A regional education authority runs drone flying and repair courses at its technical colleges. It needs a small four-rotor racing and freestyle drone, flown through goggles by the picture from a nose camera. Students crash often and repair the craft themselves. A broken arm must therefore be changeable with hand tools, without unsoldering or opening the body, and a motor must open for cleaning while it stays on its arm. Spares from any dealer must fit.

In normal flying the craft leans forward by 25 to 30 degrees. It carries the college's action camera, up to 36 mm deep, held by 20 mm webbing, and a four-cell pack with its own strap and pad.

Interfaces: XT60 battery plug; five-inch-class propellers with 5 mm bore and hubs 6 to 7 mm high; motors on four M3 screws on a 16 mm circle; boards on a 30.5 mm square; 19 mm nose camera with an M2 thread each side; 5.8 GHz analogue video with an SMA aerial; 2.4 GHz radio.

The maker is a small machining, moulding and electronics shop. It holds no carbon-fibre or glass-fibre sheet for structural parts, and it can't print soft plastics.

| Need | Target or limit |
|---|---|
| Yearly volume | 500 |
| Full thrust of each rotor, 14.8 V pack | 14 N |
| Full-throttle burst | 3 s |
| Mass without pack and action camera | 450 g at most |
| Carried | 175 g pack, 125 g action camera |
| Case inside, craft ready to fly but without pack and action camera | 350 × 330 × 110 mm |
| Nose camera tilt | level to 40° up |
| View free of propellers, in plan | middle 80° at every tilt |
| Air temperature | −10 to 40 °C |
| Price without pack | €400 |

---

## Loads from the brief

With a 392 g craft, the pack and the camera, flying mass is 692 g, or 6.8 N. Four rotors give 56 N, so at full thrust everything on board weighs about eight times its normal weight. The action camera then presses with 10 N and the pack with 14 N. Each arm takes 14 N up at its motor. Crashes will be worse and can't be put into one number, so the arm is made the part to replace.

## Keeping propellers out of the picture

The propeller is 132 mm across, the top of the five-inch class. The worst view comes at 45° tilt, when the lens has moved back to 79 mm ahead of the craft's centre.

| Layout | Free view | Result |
|---|---|---|
| Square X, 240 mm motor diagonal | 70° | fails; tips also pass only 3 mm outside the top plate in plan |
| Square X, 262 mm diagonal | 74° | fails, because the front rotors also move forward |
| Squashed X, 240 mm, arms 39.5° from the cross axis | 92° | chosen; tips pass 9.5 mm outside the plate |

The motors stand 185 mm apart across and 153 mm apart fore and aft. The price of the wide stance is a gap of only 21 mm between front and rear tips.

## A frame that gives up one arm

A one-piece frame has fewer parts, but one broken arm means moving every board to a new frame. I use four separate arms between a 2.5 mm bottom plate and a 2 mm clamp plate. Two M3 screws from below hold each arm in nuts pressed into the clamp plate.

Screws alone stand only 8.5 mm apart. A side blow F at the motor would load the inner one with 82.5/8.5 = 9.7 F. So each arm's root is a fork over a spur of a central key. Between spur and outer screw the lever is 24 mm, and the load falls to about 3.4 F. The fork also clears the head of the board stack's screw, so the arm slides straight out. Turned over, the same arm fits the mirrored corners.

| Sheet | For | Against |
|---|---|---|
| Phenolic laminate | 1.4 g/cm³, routed without tooling | flexible |
| Aluminium 6061 | stiffer | four 9 cm³ arms gain 47 g, and the plates' gain breaks 450 g; stays bent after a crash |

Phenolic is chosen. The arm is 9 mm wide and 5.5 mm thick. Where it narrows to 9 mm, stress is 14 N × 68 mm / 44 mm³ = 22 MPa, against about 100 MPa. The outer screw's hole leaves 9.5 mm, which makes about 25 MPa and perhaps double at its edge; fatigue there is to be tested. The motor end rises about 3 mm at full thrust, taking a modulus of 7 GPa.

## Thrust from 14.8 V

All four drives are alike, with no gearing. A 22 × 7 mm stator wound for 2,400 rpm/V gives 60/(2π × 2,400) = 4.0 mN m/A. I estimate 14 N at about 36.5 A, or 0.146 N m, near 28,000 rpm. The motor gives 0.2 N m at 50 A.

Thrust passes from the shaft's end screw and washer through an O-ring and the lower 684 bearing into a shoulder of the motor base, so no press fit carries it. The bearing's static rating is around 200 N. The squeezed O-ring also preloads the pair.

The end screw is reached through a 6.5 mm hole in the arm; undone, it frees the rotor. The steel flux ring is at least 0.018 mm tight on the aluminium bell. Cooling by 30 K takes 0.009 mm and full speed about 0.003 mm, so it stays tight at −10 °C.

Each three-bladed propeller is clamped on an M5 stud by a lock nut. The thread begins 4 mm above the seat, so 6 mm hubs clamp too. A blade weighs about 1.1 g at 29 mm radius: at 30,000 rpm it pulls with 320 N, or about 15 MPa at the hub. Polycarbonate yields near 60 MPa; bending comes on top and, like fatigue, has yet to be worked out.

## Two cameras

The nose camera sits between two side plates. A soft cheek on each side is 3.7 mm thick in a 3.5 mm gap, so the pivot screws squeeze it and friction holds the tilt. A pin in an arc slot ends the range at 0 and 45°.

The action camera rides in a soft cradle whose seat rises 26° towards the nose, which levels its picture in normal flight. The pack lies behind it on the top plate.

## Current, heat and leads

Four motors at 36.5 A draw about 146 A. The four-channel speed controller allows 160 A for 4 s, then limits the mean to 60 A, which the XT60 bears steadily. It lies lowest in the stack, over an 8 mm vent through the centre plates. The flight controller sits above it on soft grommets.

Three 20 AWG leads a motor run along the arm in a braided sleeve. The two 12 AWG battery leads pass through a soft holder on a standoff, which takes a pull on the plug before their solder does; its grip is to be tested. The 10 V video plug has six ways and the 5 V plugs have four, so the video plug can't enter a 5 V socket. But a four-way plug can enter the six-way socket and put 10 V on the camera or receiver, and both plugs can enter the speed controller's eight-way harness socket, which carries pack voltage. The six-way and eight-way sockets must therefore each change to a connector type of their own.

## Materials and processes

At 500 a year, routed plates need no tooling, while soft parts and propellers need moulds.

| Pieces | Material | Process and what it asks |
|---|---|---|
| Plates, arms, key | phenolic laminate | routed; rounded inner corners, reamed dowel holes in the key |
| Standoffs, 27.5 and 35 mm | aluminium 6061-T6 | turned, tapped, anodised |
| Motor base, bell | aluminium 7075-T6 | turned, then milled |
| Flux ring | steel 11SMnPb30 | turned, nickel plated |
| Shaft | stainless 420 | turned, hardened, ground |
| Cradle, cheeks, holder, bumper, tail mount | TPU | injection moulded; draft, and standoff bores flared from a waist |
| Propellers, two of each hand | polycarbonate | injection moulded, bore drilled |
| Two controllers | FR4 | etched and reflowed |

The tail mount's slanted aerial holes are drilled in a jig, which saves three mould slides. Stators, magnets, bearings, nose camera, transmitter, receiver, aerials, plugs and screws are bought.

## Assembly and repair

1. Set the key with its dowels on the bottom plate, add the clamp plate with its nuts and short standoffs, then slide in and screw each arm. Add the long standoffs and the chin bumper.
2. Build the motors, have their rotors balanced, then screw them on with their leads sleeved and tied.
3. Fit the transmitter and speed controller, solder the leads, then add the flight controller.
4. Fit the lead holder, tail mount and nose camera; close with the top plate and cradle, then add the aerials.
5. Test without propellers; fit those last.

To change an arm, cut its cable tie, undo four motor screws and two arm screws, and pull the arm out. The motor stays on its leads.

## Check against the brief

| Need | Verdict |
|---|---|
| 14 N a rotor | to be tested on a thrust stand |
| 3 s burst | not shown: 146 of 160 A is an estimate; current at 14 N and heating to be tested, and the limit raised if 14 N needs more |
| Mass | met, 392 of 450 g |
| Pack and action camera | places provided, with a 36.5 mm seat for the 36 mm camera and a 24 mm slot for its 20 mm webbing; strap grip at 8 g to be tested |
| Case | met: 317 of 330 wide, 291 of 350 long, 93 of 110 mm high |
| Tilt | range met, 0 to 45° for 0 to 40°; friction to be tested |
| Free view | met, 92° at worst for 80° |
| Arm change, motor opening | met: six screws and a tie free an arm, one screw a rotor |
| Standard spares | met at the listed interfaces: M5 studs, 16 and 30.5 mm hole patterns, 19 mm camera |
| −10 to 40 °C | ring fit met in the cold; controller at 40 °C to be tested |
| €400, 500 a year | not costed; parts, moulds and labour must be added up before release; served by one arm for four corners, routed plates and the drilled tail mount |

The main weak spot is arm stiffness. I estimate that an arm rings at about 50 Hz, low enough to trouble the flight control. If flight tests confirm it, the same outlines should be cut from bought-in carbon sheet. The speed controller relies on moving air: a bench run at 60 A needs a fan. A student will forget the fan one day, and a hot board can burn fingers or start a fire beside the pack. The controller must therefore read its own temperature and lower the current limit of all four motors together as it heats up; this isn't in the model yet. The threshold is still to be tested before release, on the bench with the fan off and in flight, where the same cut costs thrust. A board below that threshold can still burn, so the craft's instructions, still to be written, must tell students to unplug the pack and let the board cool before they touch it. The 21 mm tip gap leaves little room for bent arms; how far they give sideways must still be calculated.

design.py (build123d, millimetres) builds the pieces and their assembly, and ends with product, the parts list, where each made piece names the folder of its shop programs. Its other words: bodies: what moves as one, the first standing still; joins: how the copies of a body hold; joints: a tree, each at 0 in the pose drawn; stops: copies that meet at the end of a range; cables: drawn only; order: each copy with the way it comes from, and how far; show: about six seconds of the product at work; carries: the load of its use; yearly: how many are made in a year; spec: the ratings, loads, sizes and flows of such a product; drives: what moves each axis; tools: tool points with their payload; balances: it walks, flies, swims or balances; tolerances: datums, sizes and fits that matter, by piece. Part 1 of 2:

FILE: design.py
"""Five-inch freestyle FPV quadcopter. The nose points to -y, the craft's left is +x."""

import math

from build123d import *


# ---------------------------------------------------------------- frame
DIAGONAL = 240
MOTOR_R = DIAGONAL / 2
ARM_ANGLE = 39.5  # from the cross axis: a squashed X
BOTTOM_T, ARM_T, PLATE_T = 2.5, 5.5, 2
POST_D, POST_LONG, POST_THREAD = 5, 35, 8
POST_SHORT = POST_LONG - ARM_T - PLATE_T
Z_BOTTOM = 3  # the craft stands on the heads of its arm screws
Z_ARM = Z_BOTTOM + BOTTOM_T
Z_MOTOR = Z_ARM + ARM_T
Z_DECK = Z_MOTOR + PLATE_T
Z_TOP = Z_ARM + POST_LONG
Z_ROOF = Z_TOP + PLATE_T
NOSE_POST, MID_POST, TAIL_POST = (12.5, -80.3), (14.2, 29.5), (10.7, 79)
ROOT_SCREWS = (29, 37.5)  # along the arm
M2_HOLE, M3_HOLE, KEY_HOLE, PRESS_NUT_HOLE = 2.2, 3.2, 4.5, 4.2
ARM_W, ROOT_HOLE = 9, 3.1  # the arm screws' holes fit closely
ARM_ROOT, FORK_W, SPUR_END, KEY_PLAY = 9, 6.2, 17.8, 0.05  # each root is a fork that straddles a spur of the arm key
DOWEL_D, DOWEL_Y, DOWEL_PRESS, DOWEL_PLAY = 3, 8.5, 0.02, 0.05  # two dowels, pressed into reamed holes, clock the key to both centre plates
VENT_D = 8  # cooling air for the speed controller
MOTOR_PCD, MOTOR_OPENING = 16, 6.5  # motor mount: four M3 on a 16 circle
EAR_END, EAR_W = 42, 10  # the plates' ears over the arm roots
EDGE = 0.3  # lead-in chamfer
BEVEL = 0.5  # on the outlines of the arms and of the top and bottom plates

# Outlines are corners (u, v, radius); symmetric ones give the half at u >= 0.
ARM_SHAPE = [(45, ARM_W / 2, 60), (101, ARM_W / 2, 25), (113, 12, 4), (119.5, 10, 5), (125.5, 12, 4), (143, 3, 3)]
BOTTOM_NOSE = [(0, -87.5, 14), (8.5, -83.8, 3), (15.4, -84.6, 3.6), (17.3, -72, 10), (17.5, -37, 14)]
BOTTOM_TAIL = [(17.3, 37, 14), (16, 52, 8), (18.4, 57.5, 4), (15.4, 63, 8), (15.2, 72, 6), (17.6, 77, 4), (14.6, 83.4, 3.5), (6, 83, 4), (0, 81, 8)]
WAIST = 15.5  # corner of the curve between two ears
BOTTOM_WINDOWS = [[(0, -69, 2), (7.5, -77.5, 1.5)], [(0, -39, 2), (7, -50, 2), (0, -64, 2)],
                  [(0, 38, 2), (6.5, 55, 3), (0, 73, 2)]]  # all but the first
CLAMP_END = [(18.5, 34.3, 3.5)]
TOP_SHAPE = [(0, -68, 8), (8.8, -72, 5), (8.8, -84, 3.2), (15.8, -84, 3.4), (17.3, -71, 30), (18.6, -35, 200), (17.4, 30, 300),
             (15, 72, 30), (14.8, 83.4, 3.8), (6.5, 83.4, 3), (0, 81, 6)]
TOP_WINDOWS = [[(0, -9.5, 1), (9.2, -23.5, 0.8), (11.4, -22.5, 0.8), (8.6, -8, 4), (5.3, -3, 1), (9, 3, 4), (11.9, 16.5, 0.8), (9.7, 17.8, 0.8), (0, 3.5, 1)],
               [(0, 14, 0.8), (6.9, 30.8, 0.8), (4.5, 32.3, 0.8), (0, 28, 1)],
               [(0, 47, 1), (5.5, 50, 3), (11.6, 57.7, 0.8), (9.8, 59.5, 0.8), (0, 52.5, 1)],
               [(0, 65.5, 1), (7, 76, 1), (5, 79, 1)]]
TOP_WINDOW_PAIRS = [[(3, 34, 0.8), (9, 38.5, 3), (12.2, 50.7, 0.8), (10, 52, 0.8), (3.6, 42, 3)],
                    [(2, 56, 0.8), (8.6, 62, 2), (9.2, 69.5, 0.8), (3, 62.5, 2)]]

# ---------------------------------------------------------------- camera cage (y, z)
CAGE_X = 13  # inner face of each side plate
TABS, TAB_W, TAB_PLAY, TAB_RELIEF = (-71, -43.5), 5, 0.05, 1.8
CAGE_NIP = 0.04  # the side plates are taller than the standoffs, so the top plate clamps them
PIVOT = (-68, 24.5)
CAMERA_W, CAMERA_DEPTH, LENS_D, LENS_FRONT = 19, 12, 14, 15.5
CAMERA_TILT, TILT_RANGE = 15, (0, 45)
CHEEK_W, CHEEK_LIP, CHEEK_SQUEEZE = 9, (2.5, 1.6), 0.2  # soft cheeks, squeezed by the pivot screws, keep the tilt
CAGE_WINDOWS = [[(-62, 18.5, 0.8), (-57, 26.5, 1.5), (-46.5, 29, 0.8), (-52, 21, 1.5)],
                [(-45.5, 30.5, 0.8), (-37.8, 37, 0.8), (-38.8, 30, 0.8)]]
STOP_R, STOP_PIN, STOP_BITE = 7, (2, 5), 0.2  # a pin in each cheek runs in the arc slot at this radius
CAMERA_THREAD = 3.5  # one M2 brass insert a side, on the lens axis
CAGE_SLOTS = [((-72.7, 31.2), (-72.3, 32), 1.8), ((-73, 25), (-73, 26.5), 1.8),
              ((-71.3, 12), (-70.8, 15), 3), ((-42.3, 26.2), (-39.8, 24.6), 1.8), ((-44, 19.5), (-41.8, 17.8), 1.8)]

# ---------------------------------------------------------------- motor 2207, heights from the arm's top
STATOR_D, STATOR_H, STATOR_BORE, STATOR_Z, TEETH, TOOTH_W = 22, 7, 11, 6.5, 12, 1.8
BEARING_BORE, BEARING_D, BEARING_W = 4, 9, 4  # 684ZZ
BEARING_Z, BALL_CIRCLE, BALL_D = (3.5, 10.5), 6.5, 1.6
TUBE_TOP = BEARING_Z[1] + BEARING_W
BASE_D, BASE_T, PEDESTAL_D, SHOULDER_D = 23, 3, 12.2, 7.8
SCALLOP_R, SCALLOP_AT = 4.8, 11.8
RING_PRESS, SHAFT_PRESS, BEARING_PRESS, GLUE_GAP, SLIP = 0.06, 0.03, 0.01, 0.04, 0.01  # on the diameter
BELL_D, BELL_FLOOR, BELL_RIM = 29.1, 16, 17.3
SEAT_D, SEAT_Z, HUB_BORE = 12, 21, 5.2
SERRATIONS, SERRATION_DEPTH = 18, 0.85  # vee grooves in the seat, this deep at its rim: their lands bite into the propeller
SPOKES, SPOKE_W, WINDOW_R, WINDOW_Z = 6, 1.5, (6.4, 12.7), 15.8
RING_D, RING_BORE, RING_Z, RING_TOP = 28.7, 25.9, 5.5, 15
POLES, MAGNET_W, AIR_GAP = 14, 4.4, 0.2
MAGNET_TOP = STATOR_Z + STATOR_H
COMB_BORE, COMB_Z, COMB_PLAY = 23.8, 11.5, 0.06  # the bell's spigot ends in a comb that sets the magnets' pitch and height
SHAFT_TOP, SHAFT_HOLE, COLLAR_D, NOSE_D, STUD_D, STUD_PITCH = 37.5, 2.05, 6.5, 5.4, 5, 0.8
STUD_THREAD = 12.5  # it runs on inside the hub, so the nut also clamps a standard propeller with a 6 thick hub
O_RING_CORD, O_RING_ROOM = 1, 0.8  # the squeezed O-ring preloads the bearings
SHAFT_END = BEARING_Z[0] - O_RING_ROOM
END_SCREW, END_THREAD, WASHER_T = 2.5, 6, 0.5

# ---------------------------------------------------------------- propeller, 5.2 x 3.6 inch, three blades
PROP_D = 132  # the largest of the five-inch class
BLADES, PROP_HUB_D, PROP_HUB_H, PROP_BORE, DRAFT = 3, 14, 7, 5.1, 1
BLADE_CAMBER, TIP_R, ROOT_BLEND, TRAILING_EDGE = 0.04, 3, 0.8, 0.35
# Radius, leading edge y and z, trailing edge y and z, thickness. The sections rise just so far that the blade's pull offsets its thrust.
BLADE = [(4, 4.2, 4.7, -4.4, 1.3, 2.9), (12, 6.2, 5.6, -6.2, 0.6, 2.4), (21, 7.6, 6, -8, 0, 1.9), (30, 7.8, 6, -7.1, 0.6, 1.7),
         (39, 7.3, 5.8, -5.3, 1.7, 1.5), (48, 6.5, 5.6, -3.8, 2.6, 1.3), (57, 5.4, 5.5, -2.7, 3.5, 1.2), (PROP_D / 2, 3.8, 5.4, -2, 4.2, 0.9)]
AEROFOIL = [(0.02, 0.45), (0.08, 0.78), (0.2, 0.97), (0.4, 1), (0.6, 0.95), (0.8, 0.7), (1, 0)]  # place on the chord, share of the thickness
HUB_POCKET, HUB_POCKET_DEPTH = 2.2, 5.2  # cored from below, between the blades
# name: arm direction, sense seen from above (1 is anticlockwise), angle of a blade
ROTORS = {"rear left": (ARM_ANGLE, 1, 42), "rear right": (180 - ARM_ANGLE, -1, 19),
          "front right": (180 + ARM_ANGLE, 1, 119), "front left": (-ARM_ANGLE, -1, 67)}

# ---------------------------------------------------------------- board stack, standard 30.5 pattern
STACK, BOARD_T, BOARD_HOLE = 30.5, 1.6, 4
ESC_W, ESC_TAB_W, ESC_TAIL, FC_W, BOARD_CORNER = 43, (34, 23), 27.8, 37, 3.2  # the battery tab's width at its root and its end
NUT_H, GROMMET_LIP, GROMMET_H, GROMMET_D = 2.4, 1, 5.5, 6.5
Z_ESC = Z_DECK + NUT_H + GROMMET_LIP
Z_FC = Z_ESC + BOARD_T + 2 * GROMMET_H
PHASE_X, PHASE_PITCH, PHASE_HOLE = 19.4, 4.4, 2.2  # six motor pads down each side
PHASE_Y = [(k + 0.5) * PHASE_PITCH for k in range(3)]
# The battery pads lie on the lead holder's side and the capacitor on the other, so no lead crosses its legs. Plus first
BATTERY_PADS, BATTERY_HOLE = [(-8.6, 24), (-1.2, 24)], 4.3
CAP_X, CAP_Y, CAP_Z, CAP_D, CAP_L, CAP_PITCH, CAP_LEG, CAP_HOLE = 4.2, 28.5, 25.5, 10, 20, 3.5, 0.8, 1
CAP_PADS = [(CAP_X + side * CAP_PITCH / 2, 24.5) for side in (1, -1)]
CAP_TIE_Y, CAP_TIE_HOLE, LEG_SLEEVE_D = 31.3, 2.8, 1.4  # the capacitor's tie passes through the clamp plate
SOCKET_DEPTH, SOCKET_H, PLUG_OUT = 4.25, 2.9, 1.6  # JST SH, side entry
# name: ways, board, x, y, the way its mouth faces (0 is -y), on top
SOCKETS = {"esc harness": (8, "esc", 0, -18.2, 0, True), "fc harness": (8, "fc", 0, -15.2, 0, False),
           "camera": (4, "fc", 0, -15.2, 0, True), "receiver": (4, "fc", -5, 15.2, 180, True),
           "video": (6, "fc", 5, 15.2, 180, True)}  # the only 10 V socket is the only one with six ways
VTX_Y, VTX_SIZE, VTX_HOLES, VTX_SPACER = 55, (30, 36), 20, 8  # standard 20 pattern
Z_VTX = Z_ARM + VTX_SPACER
MMCX_AT, MMCX_D, MMCX_BORE, MMCX_H, FERRULE = (12.2, -15.2), 3.6, 2.4, 3.8, 6  # upright MMCX socket at the transmitter's front left corner
RX_Y, RX_SIZE = 56, (16, 22, 4)

# ---------------------------------------------------------------- soft parts
LUG_T, HEAD_ROOM, LUG_HOLE = 2, 6.6, 3.4
SEAT_ANGLE, SEAT_ROOT, SEAT_L, LIP_H = 26, (-45, 11), 36.5, 4.8  # cradle: y and height over the top plate
# The cradle's body in plan: height, then half width and y at its nose, its shoulder, its flank and its spine
CRADLE = [(0.5, (14, -83), (16.8, -68), (17.2, -28), (7, -24.1)), (6.5, (13, -79), (15.9, -68), (16, -32), (6, -27)),
          (13.5, (10.5, -76), (15, -68), (14.8, -36), (5.5, -29.5)), (20.5, (8.8, -77.5), (14, -68), (13.3, -37), (5, -30.4)),
          (27.5, (8, -81.8), (13, -68), (11.8, -35), (5, -29.8)), (34.5, (7.5, -80.5), (12, -68), (10, -32.5), (4.5, -28.8)),
          (41.5, (7, -77), (11, -68), (8.2, -30), (3.5, -27.6))]
CROWN = 0.4  # nose, spine and top rise by this to the mould's parting
CRADLE_TOP = [(22, 0, 0), (22, 24.5, 0), (6, 40, 5), (0, 40 + CROWN, 0)]  # x, height
STRAP_SLOT, STRAP_AT, TIE_SLOTS = (24, 3.8), (15, -5.6), (-62, -46.5)  # for 20 webbing and two cable ties
ARCH = [(8.7, -1, 0), (8.3, 10, 5), (0, 14, 9)]
CRADLE_WALL = 2  # between the hollow and the strap slot
# Hollows cored from below: height, half width, front and rear y at the mouth and at the top
CRADLE_HOLLOWS = [((-1, 13, -73, -52), (14, 11, -71, -53)), ((-1, 10.5, -44.5, -29), (22, 5.5, -37, -33.8))]
BUMPER_T, BUMPER_RIM, BUMPER_END, BUMPER_PLAY = 1.2, 1.2, -73, 0.2
SLEEVE_D, SLEEVE_BITE = 8.3, 0.4  # each sleeve grips its standoff by this much
SMA_AT, SMA_ANGLE, SMA_WALL = (92, 24.8), 45, 2.5
SMA_D, SMA_PITCH, SMA_HOLE, SMA_AF = 6.35, 0.706, 6.5, 8  # SMA, 1/4-36
FLANGE_HOLE, FLANGE_AT = 2, 6.5  # spare hole for the screw of a flanged SMA socket
WHISKER_FROM, WHISKER_Z, WHISKER_ANGLE = 79.5, 9.5, 46.5
# The tail's body in plan: z, front y, half width there, half width and y at its tip, radius of the tip
TAIL = [(Z_ARM, 78.7, 10, 5.5, 93, 4.5), (WHISKER_Z, 78.5, 11.5, 7.8, 97.6, 7), (20, 78.8, 11.2, 7.5, 97.2, 7), (39, 79.3, 9.5, 5.5, 94, 5)]
TAIL_HOLLOW = (94.4, 31)  # rear y and top z of the room for the SMA socket and the aerial leads
TRAY_WALL, TRAY_FLOOR, TRAY_BITE, TRAY_NOTCH = 2, 1.6, 0.3, 7.5  # the tail's tray grips the receiver
Z_TRAY = Z_TOP - RX_SIZE[2] - TRAY_FLOOR
TUBE_D, TUBE_BORE, TUBE_START, TUBE_L, TUBE_SOCKET, CAP_LENGTH = 3, 2, 13, 78, 24, 16
SOCKET_COLLAR = (6.8, 2)
TUBE_BITE, CAP_BITE = 0.2, 0.2  # on the diameter
EYE_AT, EYE_PITCH, EYE_WALL, EYE_H = (-23.5, MID_POST[1]), 8, 1.8, 6
EYE_BITE, EYE_FLARE = 0.4, 0.6  # each lead is gripped in the waist of an eye with flared mouths

# ---------------------------------------------------------------- wiring
PHASE_WIRE, BATTERY_WIRE, SIGNAL_WIRE, COAX = 1.8, 4.2, 0.8, 1.13  # 20 AWG, 12 AWG, 28 AWG
LOOM_W, LOOM_H, LOOM_WALL, LOOM_RAMP, LOOM_END, SHRINK = 7.2, 4, 0.4, (37, 48, 5.6), 105, 0.3
BRAID, BRAID_PITCH, BRAID_RIDGE = (55.5, 85.5), 2, 0.18
TIE_AT, TIE_W, TIE_T = 50, 2.5, 0.9
XT60_AT, XT60_TURN = (-26, 25.5, 67), (-14, 20, -38)
XT60_W, XT60_T, XT60_H, XT60_PINS, SHEATH_H = 16, 8.2, 16, 7.2, 9.5
XT60_BAND, SHEATH_TAB = (0.25, 2), (8, 1)  # the housing's raised band, and the sheath's step into it

LOW = (Align.CENTER, Align.CENTER, Align.MIN)
HIGH = (Align.CENTER, Align.CENTER, Align.MAX)
CAMERA_SIDES = [Rot(0, side, 0) for side in (90, -90)]


# ================================================================ helpers
def outline(corners, plane=Plane.XY):
    """A closed sketch through corners (u, v, radius)."""
    with BuildSketch(plane) as sketch:
        with BuildLine():
            FilletPolyline(*[c[:2] for c in corners], radius=[c[2] for c in corners], close=True)
        make_face()
    return sketch.sketch


def section(points):
    """A half section (radius, z) to revolve about z."""
    with BuildSketch(Plane.XZ) as sketch:
        with BuildLine():
            Polyline(*points, close=True)
        make_face()
    return sketch.sketch


def flip_x(corners):
    return [(-u, v, r) for u, v, r in reversed(corners)]


def flip_y(corners):
    return [(u, -v, r) for u, v, r in reversed(corners)]


def both_sides(half):
    return half + [c for c in flip_x(half) if c[0]]


def turned(u, v, degrees):
    c, s = math.cos(math.radians(degrees)), math.sin(math.radians(degrees))
    return u * c - v * s, u * s + v * c


def pair(x, y):
    return [(x, y), (-x, y)]


def four(x, y):
    return [(x, y), (-x, y), (-x, -y), (x, -y)]


NOSE_POSTS, TAIL_POSTS, MID_POSTS = pair(*NOSE_POST), pair(*TAIL_POST), four(*MID_POST)
CRADLE_SCREWS = MID_POSTS[2:] + NOSE_POSTS
STACK_HOLES = four(STACK / 2, STACK / 2)
ROOT_HOLES = [turned(r, 0, arm) for arm, _, _ in ROTORS.values() for r in ROOT_SCREWS]
MOTOR_HOLES = [turned(MOTOR_PCD / 2, 0, 45 + 90 * k) for k in range(4)]
VTX_SCREWS = [(x, VTX_Y + y) for x, y in four(VTX_HOLES / 2, VTX_HOLES / 2)]
TAB_SLOTS = [p for y in TABS for p in pair(CAGE_X + PLATE_T / 2, y)]
EAR = [(*turned(EAR_END, -EAR_W / 2, ARM_ANGLE), 4), (*turned(EAR_END, EAR_W / 2, ARM_ANGLE), 4)]
FLANK = flip_y(EAR) + [(WAIST, 0, 14)] + EAR  # one side of both centre plates, front ear to rear ear
ARMPIT = turned(30, 8, ARM_ANGLE)
FORK = turned(STACK / 2, STACK / 2, -ARM_ANGLE)  # the stack screw, as its arm sees it
DOWELS = [(0, DOWEL_Y), (0, -DOWEL_Y)]


# ================================================================ carbon parts
def tab_slot(x, y):
    """Snug on all four sides of a camera plate's tab, with a cutter relief at each corner."""
    u, v, r = (PLATE_T + TAB_PLAY) / 2, (TAB_W + TAB_PLAY) / 2, 0.78
    corner = [(u, v - 1.6, 0), (u + 0.8, v - 1.6, r), (u + 0.8, v, r)]
    return outline([(x + a, y + b, radius) for a, b, radius in both_sides(flip_y(corner) + corner)])


def make_arm():
    """Lies along x, from the craft's centre. Its fork clears the stack screw's head, so two screws free the arm."""
    fork = [(ARM_ROOT, -FORK_W / 2, 1.8), (FORK[0] + FORK_W / 2, -FORK_W / 2, 3)]
    side = [(26, 9, 20)] + ARM_SHAPE
    root = [(ARM_ROOT, -6.5, 1), *[(u, FORK[1] + v, r) for u, v, r in fork + flip_y(fork)], (ARM_ROOT, 9.8, 1)]
    with BuildPart() as arm:
        extrude(outline(root + side + flip_y(side)), ARM_T)
        chamfer(arm.faces().filter_by(Axis.Z).edges(), BEVEL)
        with BuildSketch():
            with Locations(*[(r, 0) for r in ROOT_SCREWS]):
                Circle(ROOT_HOLE / 2)
            with Locations(*[(MOTOR_R + x, y) for x, y in MOTOR_HOLES]):
                Circle(M3_HOLE / 2)
            with Locations((MOTOR_R, 0)):
                Circle(MOTOR_OPENING / 2)
        extrude(amount=ARM_T, mode=Mode.SUBTRACT)
    return arm.part


def make_arm_key():
    """Lies between the centre plates: each arm's fork slides over a spur and stops on the hub."""
    hub, half, angle = ARM_ROOT - KEY_PLAY, (FORK_W - KEY_PLAY) / 2, math.radians(ARM_ANGLE)
    flank = [(hub, -half, 1.6), (SPUR_END, -half, 1)]
    spur = [(*turned(u, FORK[1] + v, ARM_ANGLE), r) for u, v, r in flank + flip_y(flank)]
    rear = spur + [(0, hub / math.sin(angle), 1)]
    with BuildPart() as key:
        extrude(outline(both_sides(flip_y(rear) + [(hub / math.cos(angle), 0, 1)] + rear)), ARM_T)
        Hole(VENT_D / 2)
        with Locations(*DOWELS):
            Hole((DOWEL_D - DOWEL_PRESS) / 2)
    return key.part


def centre_holes(root_hole):
    """What both centre plates have: the vent, and holes for the dowels and the arm screws."""
    with BuildSketch() as holes:
        Circle(VENT_D / 2)
        with Locations(*DOWELS):
            Circle((DOWEL_D + DOWEL_PLAY) / 2)
        with Locations(*ROOT_HOLES):
            Circle(root_hole / 2)
    return holes.sketch


def make_bottom_plate():
    with BuildPart() as plate:
        extrude(outline(both_sides(BOTTOM_NOSE + FLANK + BOTTOM_TAIL)), BOTTOM_T)
        chamfer(plate.edges().group_by(Axis.Z)[-1], BEVEL)
        for window in [*(outline(both_sides(w)) for w in BOTTOM_WINDOWS), *(tab_slot(*at) for at in TAB_SLOTS), centre_holes(ROOT_HOLE)]:
            extrude(window, BOTTOM_T, dir=(0, 0, 1), mode=Mode.SUBTRACT)
        with BuildSketch():
            with Locations(*NOSE_POSTS, *TAIL_POSTS):
                Circle(M3_HOLE / 2)
            with Locations(*MID_POSTS, *STACK_HOLES):  # a key reaches the screws under the clamp plate
                Circle(KEY_HOLE / 2)
            with Locations(*VTX_SCREWS):
                Circle(M2_HOLE / 2)
        extrude(amount=BOTTOM_T, mode=Mode.SUBTRACT)
    return plate.part


def make_clamp_plate():
    end = [(*ARMPIT, 2.5)] + CLAMP_END
    with BuildPart() as plate:
        extrude(outline(both_sides(flip_y(end) + FLANK + end)), PLATE_T)
        extrude(centre_holes(PRESS_NUT_HOLE), PLATE_T, mode=Mode.SUBTRACT)
        with BuildSketch():
            with Locations(*STACK_HOLES, *MID_POSTS):
                Circle(M3_HOLE / 2)
            with Locations(*[(CAP_X + x, y) for x, y in pair((CAP_D + TIE_T) / 2, CAP_TIE_Y)]):
                Circle(CAP_TIE_HOLE / 2)
        extrude(amount=PLATE_T, mode=Mode.SUBTRACT)
    return plate.part


def make_top_plate():
    with BuildPart() as plate:
        extrude(outline(both_sides(TOP_SHAPE)), PLATE_T)
        chamfer(plate.edges().group_by(Axis.Z)[-1], BEVEL)
        for window in [*map(both_sides, TOP_WINDOWS), *TOP_WINDOW_PAIRS, *map(flip_x, TOP_WINDOW_PAIRS)]:
            extrude(outline(window), PLATE_T, mode=Mode.SUBTRACT)
        for at in TAB_SLOTS:
            extrude(tab_slot(*at), PLATE_T, mode=Mode.SUBTRACT)
        with Locations(*NOSE_POSTS, *MID_POSTS, *TAIL_POSTS):
            Hole(M3_HOLE / 2)
    return plate.part


def tab(y, z, out):
    """Corners of a tab on the edge at z, with a cutter relief on each side; out is 1 upward and -1 downward."""
    root, tip, r = z - out * 1.2, z + out * (PLATE_T - 0.2), TAB_RELIEF / 2 - 0.1
    side = [(TAB_W / 2 + TAB_RELIEF, z, 0), (TAB_W / 2 + TAB_RELIEF, root, r), (TAB_W / 2, root, r), (TAB_W / 2, tip, 0.5)]
    return [(y + out * u, v, r) for u, v, r in side + flip_x(side)]


def make_camera_plate():
    """Drawn flat: x is the craft's y, and y its z."""
    low, high = Z_ARM, Z_TOP + CAGE_NIP
    edge = [(-77, low, 0.5), *tab(TABS[0], low, -1), (-65, low, 1), (-57, 14.5, 7), (-49.5, low, 1), *tab(TABS[1], low, -1),
            (-38, low, 0.5), (-39.5, 13, 8), (-34, high, 1), *tab(TABS[1], high, 1), (-49, high, 0.5), (-52, 33, 3),
            (-65, high, 2), *tab(TABS[0], high, 1), (-77, high, 0.5), (-75, 24, 40)]
    with BuildPart() as plate:
        extrude(outline(edge), PLATE_T)
        for window in CAGE_WINDOWS:
            extrude(outline(window), PLATE_T, mode=Mode.SUBTRACT)
        with BuildSketch():
            with Locations(PIVOT):
                Circle(M2_HOLE / 2)
            SlotArc(CenterArc(PIVOT, STOP_R, 90 - TILT_RANGE[1], TILT_RANGE[1] - TILT_RANGE[0], mode=Mode.PRIVATE), M2_HOLE)
            for start, end, width in CAGE_SLOTS:
                SlotCenterPoint((Vector(start) + Vector(end)) / 2, end, width)
        extrude(amount=PLATE_T, mode=Mode.SUBTRACT)
    return plate.part


def standoff(length):
    with BuildPart() as post:
        Cylinder(POST_D / 2, length, align=LOW)
        chamfer(post.edges().filter_by(GeomType.CIRCLE), EDGE)
        for end in (Plane.XY.offset(length), Plane.XY.rotated((180, 0, 0))):
            with Locations(end):
                Cylinder(1.5, POST_THREAD, align=HIGH, mode=Mode.SUBTRACT)  # M3
                Cylinder(1.25, POST_THREAD + 2, align=HIGH, mode=Mode.SUBTRACT)
    return post.part


def make_long_standoff():
    return standoff(POST_LONG)


def make_short_standoff():
    return standoff(POST_SHORT)


# ================================================================ motor
def make_motor_base():
    seat, tube, lower = (BEARING_D - BEARING_PRESS) / 2, (STATOR_BORE - GLUE_GAP) / 2, BEARING_Z[0] + BEARING_W
    with BuildPart() as base:
        revolve(section([(seat + EDGE, 0), (BASE_D / 2, 0), (BASE_D / 2, BASE_T - 0.5), (BASE_D / 2 - 0.5, BASE_T), (PEDESTAL_D / 2, BASE_T),
                         (PEDESTAL_D / 2, STATOR_Z), (tube, STATOR_Z), (tube, TUBE_TOP - EDGE), (tube - EDGE, TUBE_TOP),
                         (seat + EDGE, TUBE_TOP), (seat, TUBE_TOP - EDGE), (seat, BEARING_Z[1]), (SHOULDER_D / 2, BEARING_Z[1]),
                         (SHOULDER_D / 2, lower), (seat, lower), (seat, EDGE)]), Axis.Z)
        with BuildSketch():
            with PolarLocations(SCALLOP_AT, 4):  # the leads leave through one of these
                Circle(SCALLOP_R)
            with Locations(*MOTOR_HOLES):
                Circle(1.5)  # M3
        extrude(amount=BASE_T, mode=Mode.SUBTRACT)
    return base.part


def bell_window():
    with BuildSketch() as window:
        Circle(WINDOW_R[1])
        Circle(WINDOW_R[0], mode=Mode.SUBTRACT)
        apex = SPOKE_W / 2 / math.sin(math.pi / SPOKES)
        x, y = turned(BELL_D, 0, 180 / SPOKES)
        Polygon((apex, 0), (apex + x, -y), (apex + x, y), align=None, mode=Mode.INTERSECT)
        fillet(window.vertices().filter_by(lambda v: abs(v.Y) > 1), 1.1)
    return window.sketch


def make_bell():
    """The flux ring is pressed over its spigot. Balancing putty goes inside the spigot and on the ring's lip under the magnets."""
    spigot, slope = (RING_BORE + RING_PRESS) / 2, SERRATION_DEPTH / (SEAT_D / 2)
    with BuildPart() as groove:
        for r in (HUB_BORE / 2 - 0.3, SEAT_D / 2 + 0.3):
            with BuildSketch(Plane.YZ.offset(r)):
                Polygon((0, SEAT_Z - slope * r), (slope * r + 0.1, SEAT_Z + 0.1), (-slope * r - 0.1, SEAT_Z + 0.1), align=None)
        loft(ruled=True)
    with BuildPart() as bell:
        revolve(section([(HUB_BORE / 2 + EDGE, BELL_FLOOR), (COMB_BORE / 2, BELL_FLOOR), (COMB_BORE / 2, COMB_Z), (spigot - EDGE, COMB_Z),
                         (spigot, COMB_Z + EDGE), (spigot, RING_TOP), (BELL_D / 2, RING_TOP), (BELL_D / 2, BELL_RIM - 0.6), (BELL_D / 2 - 0.6, BELL_RIM),
                         (WINDOW_R[1], BELL_RIM), (SEAT_D / 2, SEAT_Z - 1), (SEAT_D / 2, SEAT_Z), (HUB_BORE / 2, SEAT_Z),
                         (HUB_BORE / 2, BELL_FLOOR + EDGE)]), Axis.Z)
        with BuildSketch(Plane.XY.offset(WINDOW_Z)):
            with PolarLocations(0, SPOKES):
                add(bell_window())
        extrude(amount=SEAT_Z - WINDOW_Z, mode=Mode.SUBTRACT)
        with BuildSketch(Plane.XY.offset(COMB_Z)):  # a pocket for each magnet
            with PolarLocations(COMB_BORE / 2 + 0.5, POLES):
                Rectangle(3, MAGNET_W + COMB_PLAY)
        extrude(amount=MAGNET_TOP - COMB_Z, mode=Mode.SUBTRACT)
        with PolarLocations(0, SERRATIONS):
            add(groove.part, mode=Mode.SUBTRACT)
    return bell.part


def make_flux_ring():
    inner, outer = RING_BORE / 2, RING_D / 2
    with BuildPart() as ring:
        revolve(section([(inner + EDGE, RING_Z), (outer - EDGE, RING_Z), (outer, RING_Z + EDGE), (outer, RING_TOP),
                         (inner + EDGE, RING_TOP), (inner, RING_TOP - EDGE), (inner, RING_Z + EDGE)]), Axis.Z)
    return ring.part


def make_motor_shaft():
    journal, seat, stud = (BEARING_BORE - SLIP) / 2, (HUB_BORE + SHAFT_PRESS) / 2, STUD_D / 2
    with BuildPart() as shaft:
        revolve(section([(END_SCREW / 2, SHAFT_END), (journal - 0.2, SHAFT_END), (journal, SHAFT_END + EDGE), (journal, TUBE_TOP),
                         (NOSE_D / 2, TUBE_TOP), (COLLAR_D / 2, TUBE_TOP + 0.55), (COLLAR_D / 2, BELL_FLOOR), (seat, BELL_FLOOR),
                         (seat, SEAT_Z - 0.6), (stud, SEAT_Z - 0.2), (stud, SHAFT_TOP - 0.6), (stud - 0.6, SHAFT_TOP),
                         (SHAFT_HOLE / 2, SHAFT_TOP), (SHAFT_HOLE / 2, SHAFT_END + END_THREAD), (END_SCREW / 2, SHAFT_END + END_THREAD)]), Axis.Z)
    return shaft.part


def make_stator_core():
    with BuildPart() as core:
        with BuildSketch(Plane.XY.offset(STATOR_Z)):
            Circle(STATOR_D / 2)
            Circle(STATOR_D / 2 - 0.7, mode=Mode.SUBTRACT)
            with PolarLocations(STATOR_D / 2, TEETH, 180 / TEETH):
                Rectangle(3, 1.3, mode=Mode.SUBTRACT)  # slot openings
            with PolarLocations(8.5, TEETH):
                Rectangle(4.2, TOOTH_W)
            Circle(STATOR_BORE / 2 + 1.3)
            Circle(STATOR_BORE / 2, mode=Mode.SUBTRACT)
        extrude(amount=STATOR_H)
    return core.part


def make_stator_winding():
    middle = STATOR_Z + STATOR_H / 2
    with BuildPart() as coil:
        for x, wide, high in ((6.9, 3.5, 9.8), (9.9, 5, 10.6)):
            with BuildSketch(Plane.YZ.offset(x)):
                with Locations((0, middle)):
                    RectangleRounded(wide, high, wide * 0.45)
        loft()
        with Locations((0, 0, middle)):
            Box(STATOR_D, TOOTH_W, STATOR_H, mode=Mode.SUBTRACT)
    with BuildPart() as winding:
        with PolarLocations(0, TEETH):
            add(coil.part)
        with BuildSketch(Plane.XY.offset(4.4)):  # the links between the coils
            Circle(9.2)
            Circle(7.6, mode=Mode.SUBTRACT)
        extrude(amount=1.1)
        with Locations((-9.4, 0, 1.2)):  # the three lead-outs
            Box(2.2, 3 * PHASE_WIRE, 3.4, align=LOW)
    return winding.part


def make_magnet():
    with BuildPart() as magnet:
        with BuildSketch(Plane.XY.offset(STATOR_Z)):
            Circle((RING_BORE - GLUE_GAP) / 2)
            Circle(STATOR_D / 2 + AIR_GAP, mode=Mode.SUBTRACT)
            Rectangle(RING_BORE, MAGNET_W, align=(Align.MIN, Align.CENTER), mode=Mode.INTERSECT)
        extrude(amount=STATOR_H)
    return magnet.part


def ring(bore, outside, height):
    with BuildPart() as part:
        Cylinder(outside / 2, height, align=LOW)
        Hole(bore / 2)
    return part.part


def make_bearing_inner():
    with BuildPart() as inner:
        Cylinder(2.8, BEARING_W, align=LOW)
        Hole(BEARING_BORE / 2)
        with Locations((0, 0, BEARING_W / 2)):
            Torus(BALL_CIRCLE / 2, BALL_D / 2 + 0.01, mode=Mode.SUBTRACT)
    return inner.part


def make_bearing_outer():
    """With its two shields and its balls."""
    r, w = BEARING_D / 2, BEARING_W
    with BuildPart() as outer:
        revolve(section([(2.95, 0), (r - 0.15, 0), (r, 0.15), (r, w - 0.15), (r - 0.15, w), (2.95, w),
                         (2.95, w - 0.5), (3.75, w - 0.5), (3.75, 0.5), (2.95, 0.5)]), Axis.Z)
        with Locations((0, 0, w / 2)), PolarLocations(BALL_CIRCLE / 2, 7):
            Sphere(BALL_D / 2)
    return outer.part


def make_o_ring():
    with BuildPart() as o_ring:
        Torus((BEARING_BORE + O_RING_CORD) / 2, O_RING_CORD / 2)
    return o_ring.part


# ================================================================ propeller
def camber_point(row, t, lift=0):
    """A point of a blade section: t runs from the leading edge (0) to the trailing edge (1)."""
    r, lead_y, lead_z, trail_y, trail_z, _ = row
    arch = 4 * BLADE_CAMBER * (lead_y - trail_y) * t * (1 - t)
    return r, lead_y + (trail_y - lead_y) * t, lead_z + (trail_z - lead_z) * t + arch + lift


def blade_section(row):
    """One curve from the trailing edge round the nose and back."""
    half = lambda t, share: (share * (row[5] - TRAILING_EDGE * t) + TRAILING_EDGE * t) / 2
    upper, lower = ([Vector(camber_point(row, t, side * half(t, share))) for t, share in AEROFOIL] for side in (1, -1))
    knots = [math.sqrt(t) for t, _ in AEROFOIL]
    skin = Edge.make_spline([*upper[::-1], Vector(camber_point(row, 0)), *lower], parameters=[-k for k in knots[::-1]] + [0] + knots)
    return Face(Wire([skin, Edge.make_line(lower[-1], upper[-1])]))


def hub_pockets():
    with BuildPart() as pockets:
        with PolarLocations((PROP_HUB_D + PROP_BORE) / 4, BLADES, 180 / BLADES):
            Cone(HUB_POCKET / 2, HUB_POCKET / 2 - 0.12, HUB_POCKET_DEPTH, align=LOW)
    return pockets.part


def make_propeller_ccw():
    tip, lead, trail = BLADE[-1][0] - 0.1, BLADE[-1][1], BLADE[-1][3]
    with BuildPart() as blade:
        loft([blade_section(row) for row in BLADE])
        extrude(outline([(0, -20, 0), (tip - 12, -20, 0), (tip - 3, trail - 2, 0), (tip, trail + 0.6, 1.5), (tip, lead - 0.6, TIP_R),
                         (tip - 6, lead + 3, 0), (tip - 12, 20, 0), (0, 20, 0)], Plane.XY.offset(-2)), PROP_HUB_H + 4, mode=Mode.INTERSECT)
    lean, half = PROP_HUB_H / 2 * math.tan(math.radians(DRAFT)), PROP_HUB_H / 2
    with BuildPart() as propeller:
        revolve(section([(PROP_BORE / 2 + EDGE, 0), (PROP_HUB_D / 2 - lean, 0), (PROP_HUB_D / 2, half), (PROP_HUB_D / 2 - lean, PROP_HUB_H),
                         (PROP_BORE / 2, PROP_HUB_H), (PROP_BORE / 2, EDGE)]), Axis.Z)
        with PolarLocations(0, BLADES):
            add(blade.part)
        on_hub = lambda edge: all(abs(math.hypot((edge @ t).X, (edge @ t).Y) - PROP_HUB_D / 2) < 0.1 for t in (0, 0.5, 1))
        fillet(propeller.edges().filter_by(GeomType.BSPLINE).filter_by(on_hub), ROOT_BLEND)
        add(hub_pockets(), mode=Mode.SUBTRACT)
    return propeller.part


def make_propeller_cw():
    with BuildPart() as propeller:
        add(mirror(make_propeller_ccw(), Plane.XZ, mode=Mode.PRIVATE))
    return propeller.part


# ================================================================ soft parts
def on_seat(forward, up):
    """(y, height) of a point measured from the cradle's corner, along its seat and its back."""
    y, z = turned(-forward, up, -SEAT_ANGLE)
    return SEAT_ROOT[0] + y, SEAT_ROOT[1] + z


def across(corners, reach):
    """A cutter along x through corners (y, height, radius); it widens by the draft to both sides of the middle."""
    with BuildPart() as cutter:
        middle = outline(corners, Plane.YZ).face()
        wide = Face(middle.outer_wire().offset_2d(reach * math.tan(math.radians(DRAFT)), kind=Kind.INTERSECTION))
        for side in (1, -1):
            loft([middle, Pos(side * reach, 0, 0) * wide], ruled=True)
    return cutter.part


def cradle_hollows():
    """The arch over the nose camera and the cored hollows. Their roof runs under the strap slot, parallel to the seat."""
    roof = STRAP_AT[1] - STRAP_SLOT[1] / 2 - CRADLE_WALL
    with BuildPart() as hollows:
        for k, levels in enumerate(CRADLE_HOLLOWS):
            loft([outline(both_sides([(x, front, 1.5), (x, rear, 1.5)]), Plane.XY.offset(z)) for z, x, front, rear in levels], ruled=True)
            if k == 0:
                extrude(outline(both_sides(ARCH), Plane.XZ.offset(66)), 25)
                extrude(outline([(*on_seat(forward, up), 0) for forward, up in ((-20, roof), (-20, 30), (70, 30), (70, roof))], Plane.YZ),
                        20, both=True, mode=Mode.SUBTRACT)
    return hollows.part


def cradle_screw_ways(height=50):
    """A hole through each lug, and over it a straight way for the screw's head and the driver."""
    flare = height * math.tan(math.radians(DRAFT / 2))
    with BuildPart() as ways:
        with Locations(*[(x, y, LUG_T) for x, y in CRADLE_SCREWS]):
            Cone(HEAD_ROOM / 2, HEAD_ROOM / 2 + flare, height, align=LOW)
            Cylinder(LUG_HOLE / 2, LUG_T, align=HIGH)
    return ways.part


def make_cradle():
    """Seat for an action camera, which a strap through the slot holds. Origin on the top plate."""
    rear, front = -MID_POST[1], NOSE_POST[1]
    foot = [(15.8, front - 3.7, 3.4), (17.3, -71, 30), (17.8, rear + 4, 3.4), (10, rear + 4, 3), (0, rear + 7.5, 12)]
    seat = [(*on_seat(0, 50), 1), (*on_seat(0, 0), 1.5), (*on_seat(SEAT_L, 0), 1.5), (*on_seat(SEAT_L + 0.6, LIP_H), 0.8),
            (*on_seat(SEAT_L + 12, LIP_H - 2), 1), (*on_seat(SEAT_L + 12, 50), 1)]
    strap = [(*on_seat(STRAP_AT[0] + u, STRAP_AT[1] + v), 1) for u, v in four(STRAP_SLOT[0] / 2, STRAP_SLOT[1] / 2)]
    ties = [[(y + u, 2.8 + v, 0.6) for u, v in four(2.3, 0.9)] for y in TIE_SLOTS]
    plan = lambda row: [(0, row[0][1] - CROWN, 20), *[(*corner, r) for corner, r in zip(row, (5, 20, 5, 6))], (0, row[-1][1] + CROWN, 10)]
    with BuildPart() as cradle:
        loft([outline(both_sides(plan(row)), Plane.XY.offset(height)) for height, *row in CRADLE])
        extrude(outline(both_sides(CRADLE_TOP), Plane.XZ), 100, mode=Mode.INTERSECT)
        extrude(outline(both_sides(foot)), LUG_T)
        for corners in (seat, strap, *ties):
            add(across(corners, 20), mode=Mode.SUBTRACT)
        add(cradle_hollows(), mode=Mode.SUBTRACT)
        add(cradle_screw_ways(), mode=Mode.SUBTRACT)
    return cradle.part


def make_chin_bumper():
    """A skid under the nose with a rim round the plate's edge. Origin under the bottom plate."""
    nose = BOTTOM_NOSE[:-1] + [(BOTTOM_NOSE[-2][0], BUMPER_END + 8, 0)]
    with BuildPart() as bumper:
        with BuildSketch(Plane.XY.offset(-BUMPER_T)):
            add(outline(both_sides(nose)))
            offset(amount=BUMPER_RIM + BUMPER_PLAY)
            with Locations((0, BUMPER_END)):
                Rectangle(60, 40, align=(Align.CENTER, Align.MIN), mode=Mode.SUBTRACT)
            with Locations(*NOSE_POSTS):
                Circle(LUG_HOLE / 2, mode=Mode.SUBTRACT)
            with Locations((0, BUMPER_END)):
                RectangleRounded(17, 13, 3, mode=Mode.SUBTRACT)
        extrude(amount=BUMPER_T + BOTTOM_T - 0.3)
        with BuildSketch():
            add(outline(both_sides(nose)))
            offset(amount=BUMPER_PLAY)
        extrude(amount=BOTTOM_T, mode=Mode.SUBTRACT)
    return bumper.part


SMA_PLANE = Plane((0, *SMA_AT), x_dir=(1, 0, 0), z_dir=(0, *turned(1, 0, SMA_ANGLE)))
WHISKERS = [Plane((0, WHISKER_FROM, WHISKER_Z), x_dir=(0, 0, 1), z_dir=(*turned(1, 0, a), 0)) for a in (WHISKER_ANGLE, 180 - WHISKER_ANGLE)]


def waisted(waist, mouth, height):
    """A bore that narrows to its middle, where it grips."""
    with BuildPart() as bore:
        revolve(section([(0, 0), (mouth / 2, 0), (waist / 2, height / 2), (mouth / 2, height), (0, height)]), Axis.Z)
    return bore.part


def tail_hollow():
    """Open below and to the front. Its cheeks keep the SMA socket's hexagon from turning."""
    rear, top = TAIL_HOLLOW
    with BuildPart() as hollow:
        with BuildSketch(Plane.XY.offset(top)):
            with Locations((0, rear)):
                Rectangle(SMA_AF - 0.2, 22, align=(Align.CENTER, Align.MAX))
        extrude(amount=Z_ARM - 1 - top, taper=-DRAFT)
        split(bisect_by=SMA_PLANE.offset(-SMA_WALL), keep=Keep.BOTTOM)
    return hollow.part


def tray_plan():
    """The receiver's tray from above: its two side walls run on to the sleeves."""
    x, y = (size / 2 + TRAY_WALL for size in RX_SIZE[:2])
    inner = x - TRAY_WALL - 0.6
    return both_sides([(x, RX_Y - y, 2), (x, TAIL_POST[1] - 2.6, 0), (inner, TAIL_POST[1] - 1.6, 0), (inner, RX_Y + y, 1)])


def tail_moulding():
    """The tail mount as it leaves the mould, before its slanted holes are drilled."""
    lean, pocket = POST_LONG * math.tan(math.radians(DRAFT / 2)), [size - TRAY_BITE for size in RX_SIZE[:2]]
    on_face = lambda up: (SMA_AT[0] + turned(0, up, SMA_ANGLE)[0], SMA_AT[1] + turned(0, up, SMA_ANGLE)[1])
    # Between the sleeves the front wall leans back from the tray's underside, where the mould parts
    front_wall = [(TAIL[-1][1] + abs(z - Z_TRAY) * math.tan(math.radians(DRAFT)), z, 0) for z in (0, Z_TRAY, Z_ROOF)]
    with BuildPart() as sleeve:
        r = SLEEVE_D / 2
        revolve(section([(0, Z_ARM), (r - 0.1, Z_ARM), (r, WHISKER_Z), (r - lean, Z_TOP), (0, Z_TOP)]), Axis.Z)
    with BuildPart() as mount:
        loft([outline(both_sides([(wide, front, 0.5), (narrow, tip, r)]), Plane.XY.offset(z)) for z, front, wide, narrow, tip, r in TAIL], ruled=True)
        extrude(outline([(*on_face(-12), 0), (105, Z_TOP, 0), (81.5, Z_TOP, 0), (*on_face(10.5), 5)], Plane.YZ), 15, both=True, mode=Mode.SUBTRACT)
        extrude(outline([(RX_Y, 0, 0), *front_wall, (RX_Y, Z_ROOF, 0)], Plane.YZ), TAIL_POST[0], both=True, mode=Mode.SUBTRACT)
        with Locations(*TAIL_POSTS):
            add(sleeve.part)
        with Locations(*[w.offset(TUBE_SOCKET) for w in WHISKERS]):
            Cylinder(TUBE_D, TUBE_SOCKET - 8, align=HIGH)
            Cylinder(SOCKET_COLLAR[0] / 2, SOCKET_COLLAR[1], align=HIGH)
        extrude(outline(tray_plan(), Plane.XY.offset(Z_TRAY)), Z_TOP - Z_TRAY, taper=DRAFT)
        with BuildSketch(Plane.XY.offset(Z_TRAY + TRAY_FLOOR)):
            with Locations((0, RX_Y)):
                Rectangle(*pocket)
                Rectangle(TRAY_NOTCH, RX_SIZE[1] + 3 * TRAY_WALL)  # for the plug and the aerials
        extrude(amount=RX_SIZE[2], taper=-DRAFT, mode=Mode.SUBTRACT)
        add(tail_hollow(), mode=Mode.SUBTRACT)
        with Locations(*[(x, y, Z_ARM) for x, y in TAIL_POSTS]):
            add(waisted(POST_D - SLEEVE_BITE, POST_D, POST_LONG), mode=Mode.SUBTRACT)
    return mount.part


def make_tail_mount():
    """Pushed over the rear standoffs. It carries the video antenna, both aerial tubes and the receiver."""
    with BuildPart() as mount:
        add(tail_moulding())
        with Locations(SMA_PLANE):
            Cylinder(SMA_HOLE / 2, SMA_WALL, align=HIGH, mode=Mode.SUBTRACT)
            with Locations((0, FLANGE_AT)):
                Cylinder(FLANGE_HOLE / 2, 2 * SMA_WALL, align=HIGH, mode=Mode.SUBTRACT)
        with Locations(*WHISKERS):
            Cylinder(TUBE_BORE / 2, TUBE_SOCKET, align=LOW, mode=Mode.SUBTRACT)
        with Locations(*[w.offset(TUBE_START) for w in WHISKERS]):
            Cylinder((TUBE_D - TUBE_BITE) / 2, TUBE_SOCKET, align=LOW, mode=Mode.SUBTRACT)
    return mount.part


EYES = [(EYE_AT[0], EYE_AT[1] + side * EYE_PITCH / 2) for side in (-1, 1)]


def make_lead_holder():
    """Pushed over the right rear middle standoff. It grips both battery leads, so a pull on the plug doesn't reach their pads."""
    post, waist = MID_POSTS[1], BATTERY_WIRE - EYE_BITE
    with BuildPart() as holder:
        with BuildSketch():
            with Locations(post):
                Circle(SLEEVE_D / 2)
                Rectangle(8, 4, align=(Align.MAX, Align.CENTER))
            with Locations(EYE_AT):
                SlotCenterToCenter(EYE_PITCH, BATTERY_WIRE + 2 * EYE_WALL, rotation=90)
        extrude(amount=EYE_H)
        with Locations(post):
            add(waisted(POST_D - SLEEVE_BITE, POST_D, EYE_H), mode=Mode.SUBTRACT)
        with Locations(*EYES):
            add(waisted(waist, waist + 2 * EYE_FLARE, EYE_H), mode=Mode.SUBTRACT)
    return holder.part


def make_camera_cheek():
    """Between the camera and a side plate, along z. Its lip lies on the camera's top, and its pin ends the tilt."""
    thick, (reach, lip) = CAGE_X - CAMERA_W / 2 + CHEEK_SQUEEZE, CHEEK_LIP
    top = CAMERA_W / 2 + lip
    with BuildPart() as cheek:
        extrude(outline(both_sides([(CHEEK_W / 2, -CHEEK_W / 2, CHEEK_W / 2 - 0.5), (CHEEK_W / 2, top, 0.8)])), thick, taper=DRAFT)
        extrude(outline(both_sides([(CHEEK_W / 2, top - lip, 0.5), (CHEEK_W / 2, top, 0.8)])), -reach - CHEEK_SQUEEZE, taper=DRAFT)
        Hole(M2_HOLE / 2)
        with Locations((0, STOP_R)):
            Hole((STOP_PIN[0] - STOP_BITE) / 2)
    return cheek.part


# ================================================================ boards
ESC_SHAPE = both_sides([(ESC_W / 2, -ESC_W / 2, BOARD_CORNER), (ESC_W / 2, ESC_W / 2, BOARD_CORNER),
                        (ESC_TAB_W[0] / 2, ESC_W / 2, 1), (ESC_TAB_W[1] / 2, ESC_TAIL, 3)])
FC_SHAPE = [(x, y, BOARD_CORNER) for x, y in four(FC_W / 2, FC_W / 2)]


def make_speed_controller():
    with BuildPart() as board:
        extrude(outline(ESC_SHAPE), BOARD_T)
        with BuildSketch():
            for places, d in ((STACK_HOLES, BOARD_HOLE), ([p for y in PHASE_Y for p in four(PHASE_X, y)], PHASE_HOLE),
                              (BATTERY_PADS, BATTERY_HOLE), (CAP_PADS, CAP_HOLE)):
                with Locations(*places):
                    Circle(d / 2)
        extrude(amount=BOARD_T, mode=Mode.SUBTRACT)
    return board.part


def make_flight_controller():
    with BuildPart() as board:
        extrude(outline(FC_SHAPE), BOARD_T)
        with Locations(*STACK_HOLES):
            Hole(BOARD_HOLE / 2)
    return board.part


# ================================================================ bought parts
def button_screw(d, length):
    head, high, key = {2.5: (4.7, 1.4, 1.5), 3: (5.7, 1.65, 2)}[d]
    with BuildPart() as screw:
        with BuildSketch(Plane.XZ):
            with BuildLine():
                Polyline((head * 0.22, high), (0, high), (0, -length), (d / 2 - 0.3, -length), (d / 2, 0.3 - length), (d / 2, 0), (head / 2, 0), (head / 2, 0.25))
                RadiusArc((head / 2, 0.25), (head * 0.22, high), -head / 2)
            make_face()
        revolve(axis=Axis.Z)
        with BuildSketch(Plane.XY.offset(high)):
            RegularPolygon(key / 2, 6, major_radius=False)
        extrude(amount=-1, mode=Mode.SUBTRACT)
    return screw.part


def cap_screw(d, length):
    head, key = {2: (3.8, 1.5), 3: (5.5, 2.5)}[d]
    with BuildPart() as screw:
        revolve(section([(0, -length), (d * 0.4, -length), (d / 2, d / 10 - length), (d / 2, 0), (head / 2, 0),
                         (head / 2, d * 0.9), (head / 2 - d / 10, d), (0, d)]), Axis.Z)
        with BuildSketch(Plane.XY.offset(d)):
            RegularPolygon(key / 2, 6, major_radius=False)
        extrude(amount=-d * 0.55, mode=Mode.SUBTRACT)
    return screw.part

def nut(d, flats, high, collar=0, flange=None):
    """A hexagon nut; collar: height of a nylon insert's crown; flange: (diameter, thickness)."""
    with BuildPart() as part:
        with BuildSketch():
            RegularPolygon(flats / 2, 6, major_radius=False)
        extrude(amount=high)
        revolve(section([(0, 0), (flats / 2, 0), (flats * 0.6, flats * 0.06), (flats * 0.6, high - flats * 0.06), (flats / 2, high), (0, high)]),
                Axis.Z, mode=Mode.INTERSECT)
        if collar:
            revolve(section([(0, high), (flats * 0.47, high), (flats * 0.47, high + collar - 0.5), (flats * 0.4, high + collar), (0, high + collar)]), Axis.Z)
        if flange:
            revolve(section([(0, 0), (flange[0] / 2, 0), (flange[0] / 2, flange[1]), (flats * 0.45, 2.2 * flange[1]), (0, 2.2 * flange[1])]), Axis.Z)
        Hole(d / 2)
    return part.part


def make_press_nut():
    with BuildPart() as press_nut:
        revolve(section([(1.5, -0.9), (PRESS_NUT_HOLE / 2, -0.9), (PRESS_NUT_HOLE / 2, 0), (3.15, 0), (3.15, 1.5), (1.5, 1.5)]), Axis.Z)
    return press_nut.part


def parallel_pin(d, length):
    with BuildPart() as pin:
        Cylinder(d / 2, length, align=LOW)
        chamfer(pin.edges().filter_by(GeomType.CIRCLE), d / 10)
    return pin.part


def make_grommet():
    """The board lies between z = 0 and its thickness; the long end is up."""
    top = BOARD_T + GROMMET_H
    with BuildPart() as grommet:
        revolve(section([(1.5, -GROMMET_LIP), (2.5, -GROMMET_LIP), (2.7, 0), (BOARD_HOLE / 2, 0), (BOARD_HOLE / 2, BOARD_T),
                         (GROMMET_D / 2, BOARD_T), (GROMMET_D / 2, top), (1.5, top)]), Axis.Z)
    return grommet.part


def socket_mouth(ways):
    with BuildPart() as mouth:
        with Locations((0, -0.8, 0.5)):
            Box(ways + 0.8, SOCKET_DEPTH, 1.9, align=LOW)
            Box(ways - 1, SOCKET_DEPTH, 2.15, align=LOW)  # keyway
    return mouth.part


def socket(ways):
    with BuildPart() as part:
        Box(ways + 2, SOCKET_DEPTH, SOCKET_H, align=LOW)
        add(socket_mouth(ways), mode=Mode.SUBTRACT)
    return part.part


def plug(ways):
    with BuildPart() as part:
        with Locations((0, -0.8, 0.5)):
            Box(ways + 0.85, SOCKET_DEPTH, 1.9, align=LOW)
            Box(ways - 1, SOCKET_DEPTH, 2.15, align=LOW)  # key
        with Locations((0, -(SOCKET_DEPTH + PLUG_OUT) / 2 - 0.1, 0.2)):
            Box(ways + 2, PLUG_OUT - 0.2, 2.6, align=LOW)
    return part.part


def capacitor_leg(d, start, end):
    """Rises from z = start at its pad, and runs back to y = end."""
    y = CAP_PADS[0][1]
    with BuildPart() as leg:
        with BuildLine():
            FilletPolyline((0, y, start), (0, y, CAP_Z - 1), (0, end, CAP_Z - 1), radius=1.5)
        with BuildSketch(Plane((0, y, start))):
            Circle(d / 2)
        sweep()
    return leg.part


def make_capacitor():
    """Lies along y behind the stack, its legs bent down through the speed controller."""
    leg = capacitor_leg(CAP_LEG, Z_ESC - 0.5, CAP_Y + 1)
    with BuildPart() as capacitor:
        with Locations(Plane((CAP_X, CAP_Y, CAP_Z), z_dir=(0, 1, 0))):
            Cylinder(CAP_D / 2, CAP_L, align=LOW)
        fillet(capacitor.edges().filter_by(GeomType.CIRCLE), 0.8)
        with Locations(*[(x, 0) for x, _ in CAP_PADS]):
            add(leg)
    return capacitor.part


def make_leg_sleeve():
    """Covers one leg of the capacitor, from the board to the can."""
    outside, leg = capacitor_leg(LEG_SLEEVE_D, Z_ESC + BOARD_T, CAP_Y), capacitor_leg(CAP_LEG, Z_ESC, CAP_Y + 1)
    with BuildPart() as sleeve:
        add(outside)
        add(leg, mode=Mode.SUBTRACT)
    return sleeve.part


def make_capacitor_pad():
    """Foam under the capacitor, as the tie squeezes it."""
    with BuildPart() as pad:
        Box(7, 5, CAP_Z - Z_DECK - 3, align=LOW)
        with Locations((0, 0, CAP_Z - Z_DECK)):
            Cylinder(CAP_D / 2, CAP_L, rotation=(90, 0, 0), mode=Mode.SUBTRACT)
    return pad.part


def make_capacitor_tie():
    """Round the capacitor and through the clamp plate."""
    r = CAP_D / 2
    with BuildPart() as tie:
        for more, mode in ((TIE_T, Mode.ADD), (0, Mode.SUBTRACT)):
            loop = [(r + more, Z_MOTOR - more, 0.1 + more), (r + more, CAP_Z + r + more, r + more - 0.1)]
            extrude(outline(both_sides(loop), Plane.XZ), TIE_W / 2, both=True, mode=mode)
        with BuildSketch(Plane.XY.offset(Z_DECK + 1)):
            with Locations((-r - 2.3, 0)):
                RectangleRounded(4, 4.7, 1)
        extrude(amount=4.5)
    return tie.part


# The sockets of the bought units, each in its unit's coordinates
CAMERA_SOCKET = Pos(0, 6.5, (SOCKET_DEPTH - CAMERA_DEPTH) / 2) * Rot(90, 0, 0)
VTX_SOCKET = Pos(-13, 0, BOARD_T + SOCKET_DEPTH / 2) * Rot(0, 0, -90) * Rot(-90, 0, 0)
RX_SOCKET = Pos(0, (SOCKET_DEPTH - RX_SIZE[1]) / 2, 0.4 - RX_SIZE[2])


def make_camera_case():
    """Looks along z; the pivot is the x axis. Standard 19 micro camera with one M2 thread a side."""
    with BuildPart() as case:
        Box(CAMERA_W, CAMERA_W, CAMERA_DEPTH)
        fillet(case.edges().filter_by(Axis.Z), 1.4)
        chamfer(case.edges().group_by(Axis.Z)[-1], 1)
        with Locations(*[at * Pos(0, 0, CAMERA_W / 2) for at in CAMERA_SIDES]):
            Cylinder(1, CAMERA_THREAD, align=HIGH, mode=Mode.SUBTRACT)
        add(CAMERA_SOCKET * socket_mouth(4), mode=Mode.SUBTRACT)
    return case.part


def make_camera_lens():
    back, r = CAMERA_DEPTH / 2, LENS_D / 2
    with BuildPart() as lens:
        revolve(section([(0, back), (r, back), (r, back + 2), (r - 1, back + 2), (r - 1, LENS_FRONT - 4), (r, LENS_FRONT - 4), (r, LENS_FRONT - 0.5),
                         (r - 0.5, LENS_FRONT), (r - 1.6, LENS_FRONT), (r - 2.6, LENS_FRONT - 0.9), (0, LENS_FRONT - 0.9)]), Axis.Z)
    return lens.part


def make_camera_glass():
    with BuildPart() as glass:
        with Locations((0, 0, LENS_FRONT - 7.8)):
            Sphere(8)
        split(bisect_by=Plane.XY.offset(LENS_FRONT - 0.9))
    return glass.part


def make_video_transmitter():
    with BuildPart() as unit:
        with BuildSketch():
            RectangleRounded(*VTX_SIZE, 2)
            with GridLocations(VTX_HOLES, VTX_HOLES, 2, 2):
                Circle(M2_HOLE / 2, mode=Mode.SUBTRACT)
        extrude(amount=BOARD_T)
        for x, y, size in ((11.5, -1.5, (4, 4, 2.4)), (11.5, 4.5, (3, 3.5, 1.5))):  # coil, button
            with Locations((x, y, BOARD_T)):
                Box(*size, align=LOW)
        add(VTX_SOCKET * socket(6))
        with Locations((*MMCX_AT, BOARD_T)):
            Cylinder(MMCX_D / 2, MMCX_H, align=LOW)
            with Locations((0, 0, MMCX_H)):
                Hole(MMCX_BORE / 2, 2.7)
    return unit.part


def make_pigtail_plug():
    """Right-angle MMCX plug. Origin in its socket's mouth; the lead leaves along y."""
    with BuildPart() as mmcx:
        Box(MMCX_D, MMCX_D, MMCX_D, align=LOW)
        chamfer(mmcx.edges().group_by(Axis.Z)[-1], EDGE)
        Cylinder(MMCX_BORE / 2 + 0.01, 2.6, align=HIGH)
        chamfer(mmcx.edges().group_by(Axis.Z)[0], EDGE)
        with Locations(Plane((0, 0, MMCX_D / 2), z_dir=(0, 1, 0))):
            Cylinder(1.1, FERRULE, align=LOW)
    return mmcx.part


def make_transmitter_shield():
    with BuildPart() as shield:
        with Locations((0, 0, BOARD_T)):
            Box(14, 25, 2.6, align=LOW)
        chamfer(shield.edges().group_by(Axis.Z)[-1], 0.4)
    return shield.part


def make_receiver():
    with BuildPart() as receiver:
        Box(*RX_SIZE, align=HIGH)
        fillet(receiver.edges().filter_by(Axis.Y), 1.2)
        add(RX_SOCKET * socket_mouth(4), mode=Mode.SUBTRACT)
    return receiver.part


def make_sma_socket():
    with BuildPart() as jack:
        with BuildSketch(Plane.XY.offset(-SMA_WALL)):
            RegularPolygon(SMA_AF / 2, 6, major_radius=False, rotation=30)
        extrude(amount=-2)
        revolve(section([(0, -10), (1.6, -10), (1.6, -SMA_WALL), (SMA_D / 2, -SMA_WALL), (SMA_D / 2, 8.5), (0, 8.5)]), Axis.Z)
    return jack.part


def make_antenna_plug():
    with BuildPart() as sma:
        with BuildSketch(Plane.XY.offset(4)):
            RegularPolygon(SMA_AF / 2, 6, major_radius=False)
        extrude(amount=7)
        Cylinder(3.4, 13, align=LOW)
        Cylinder(4, 4, align=LOW, mode=Mode.SUBTRACT)
        Cylinder(SMA_D / 2, 8.5, align=LOW, mode=Mode.SUBTRACT)
    return sma.part
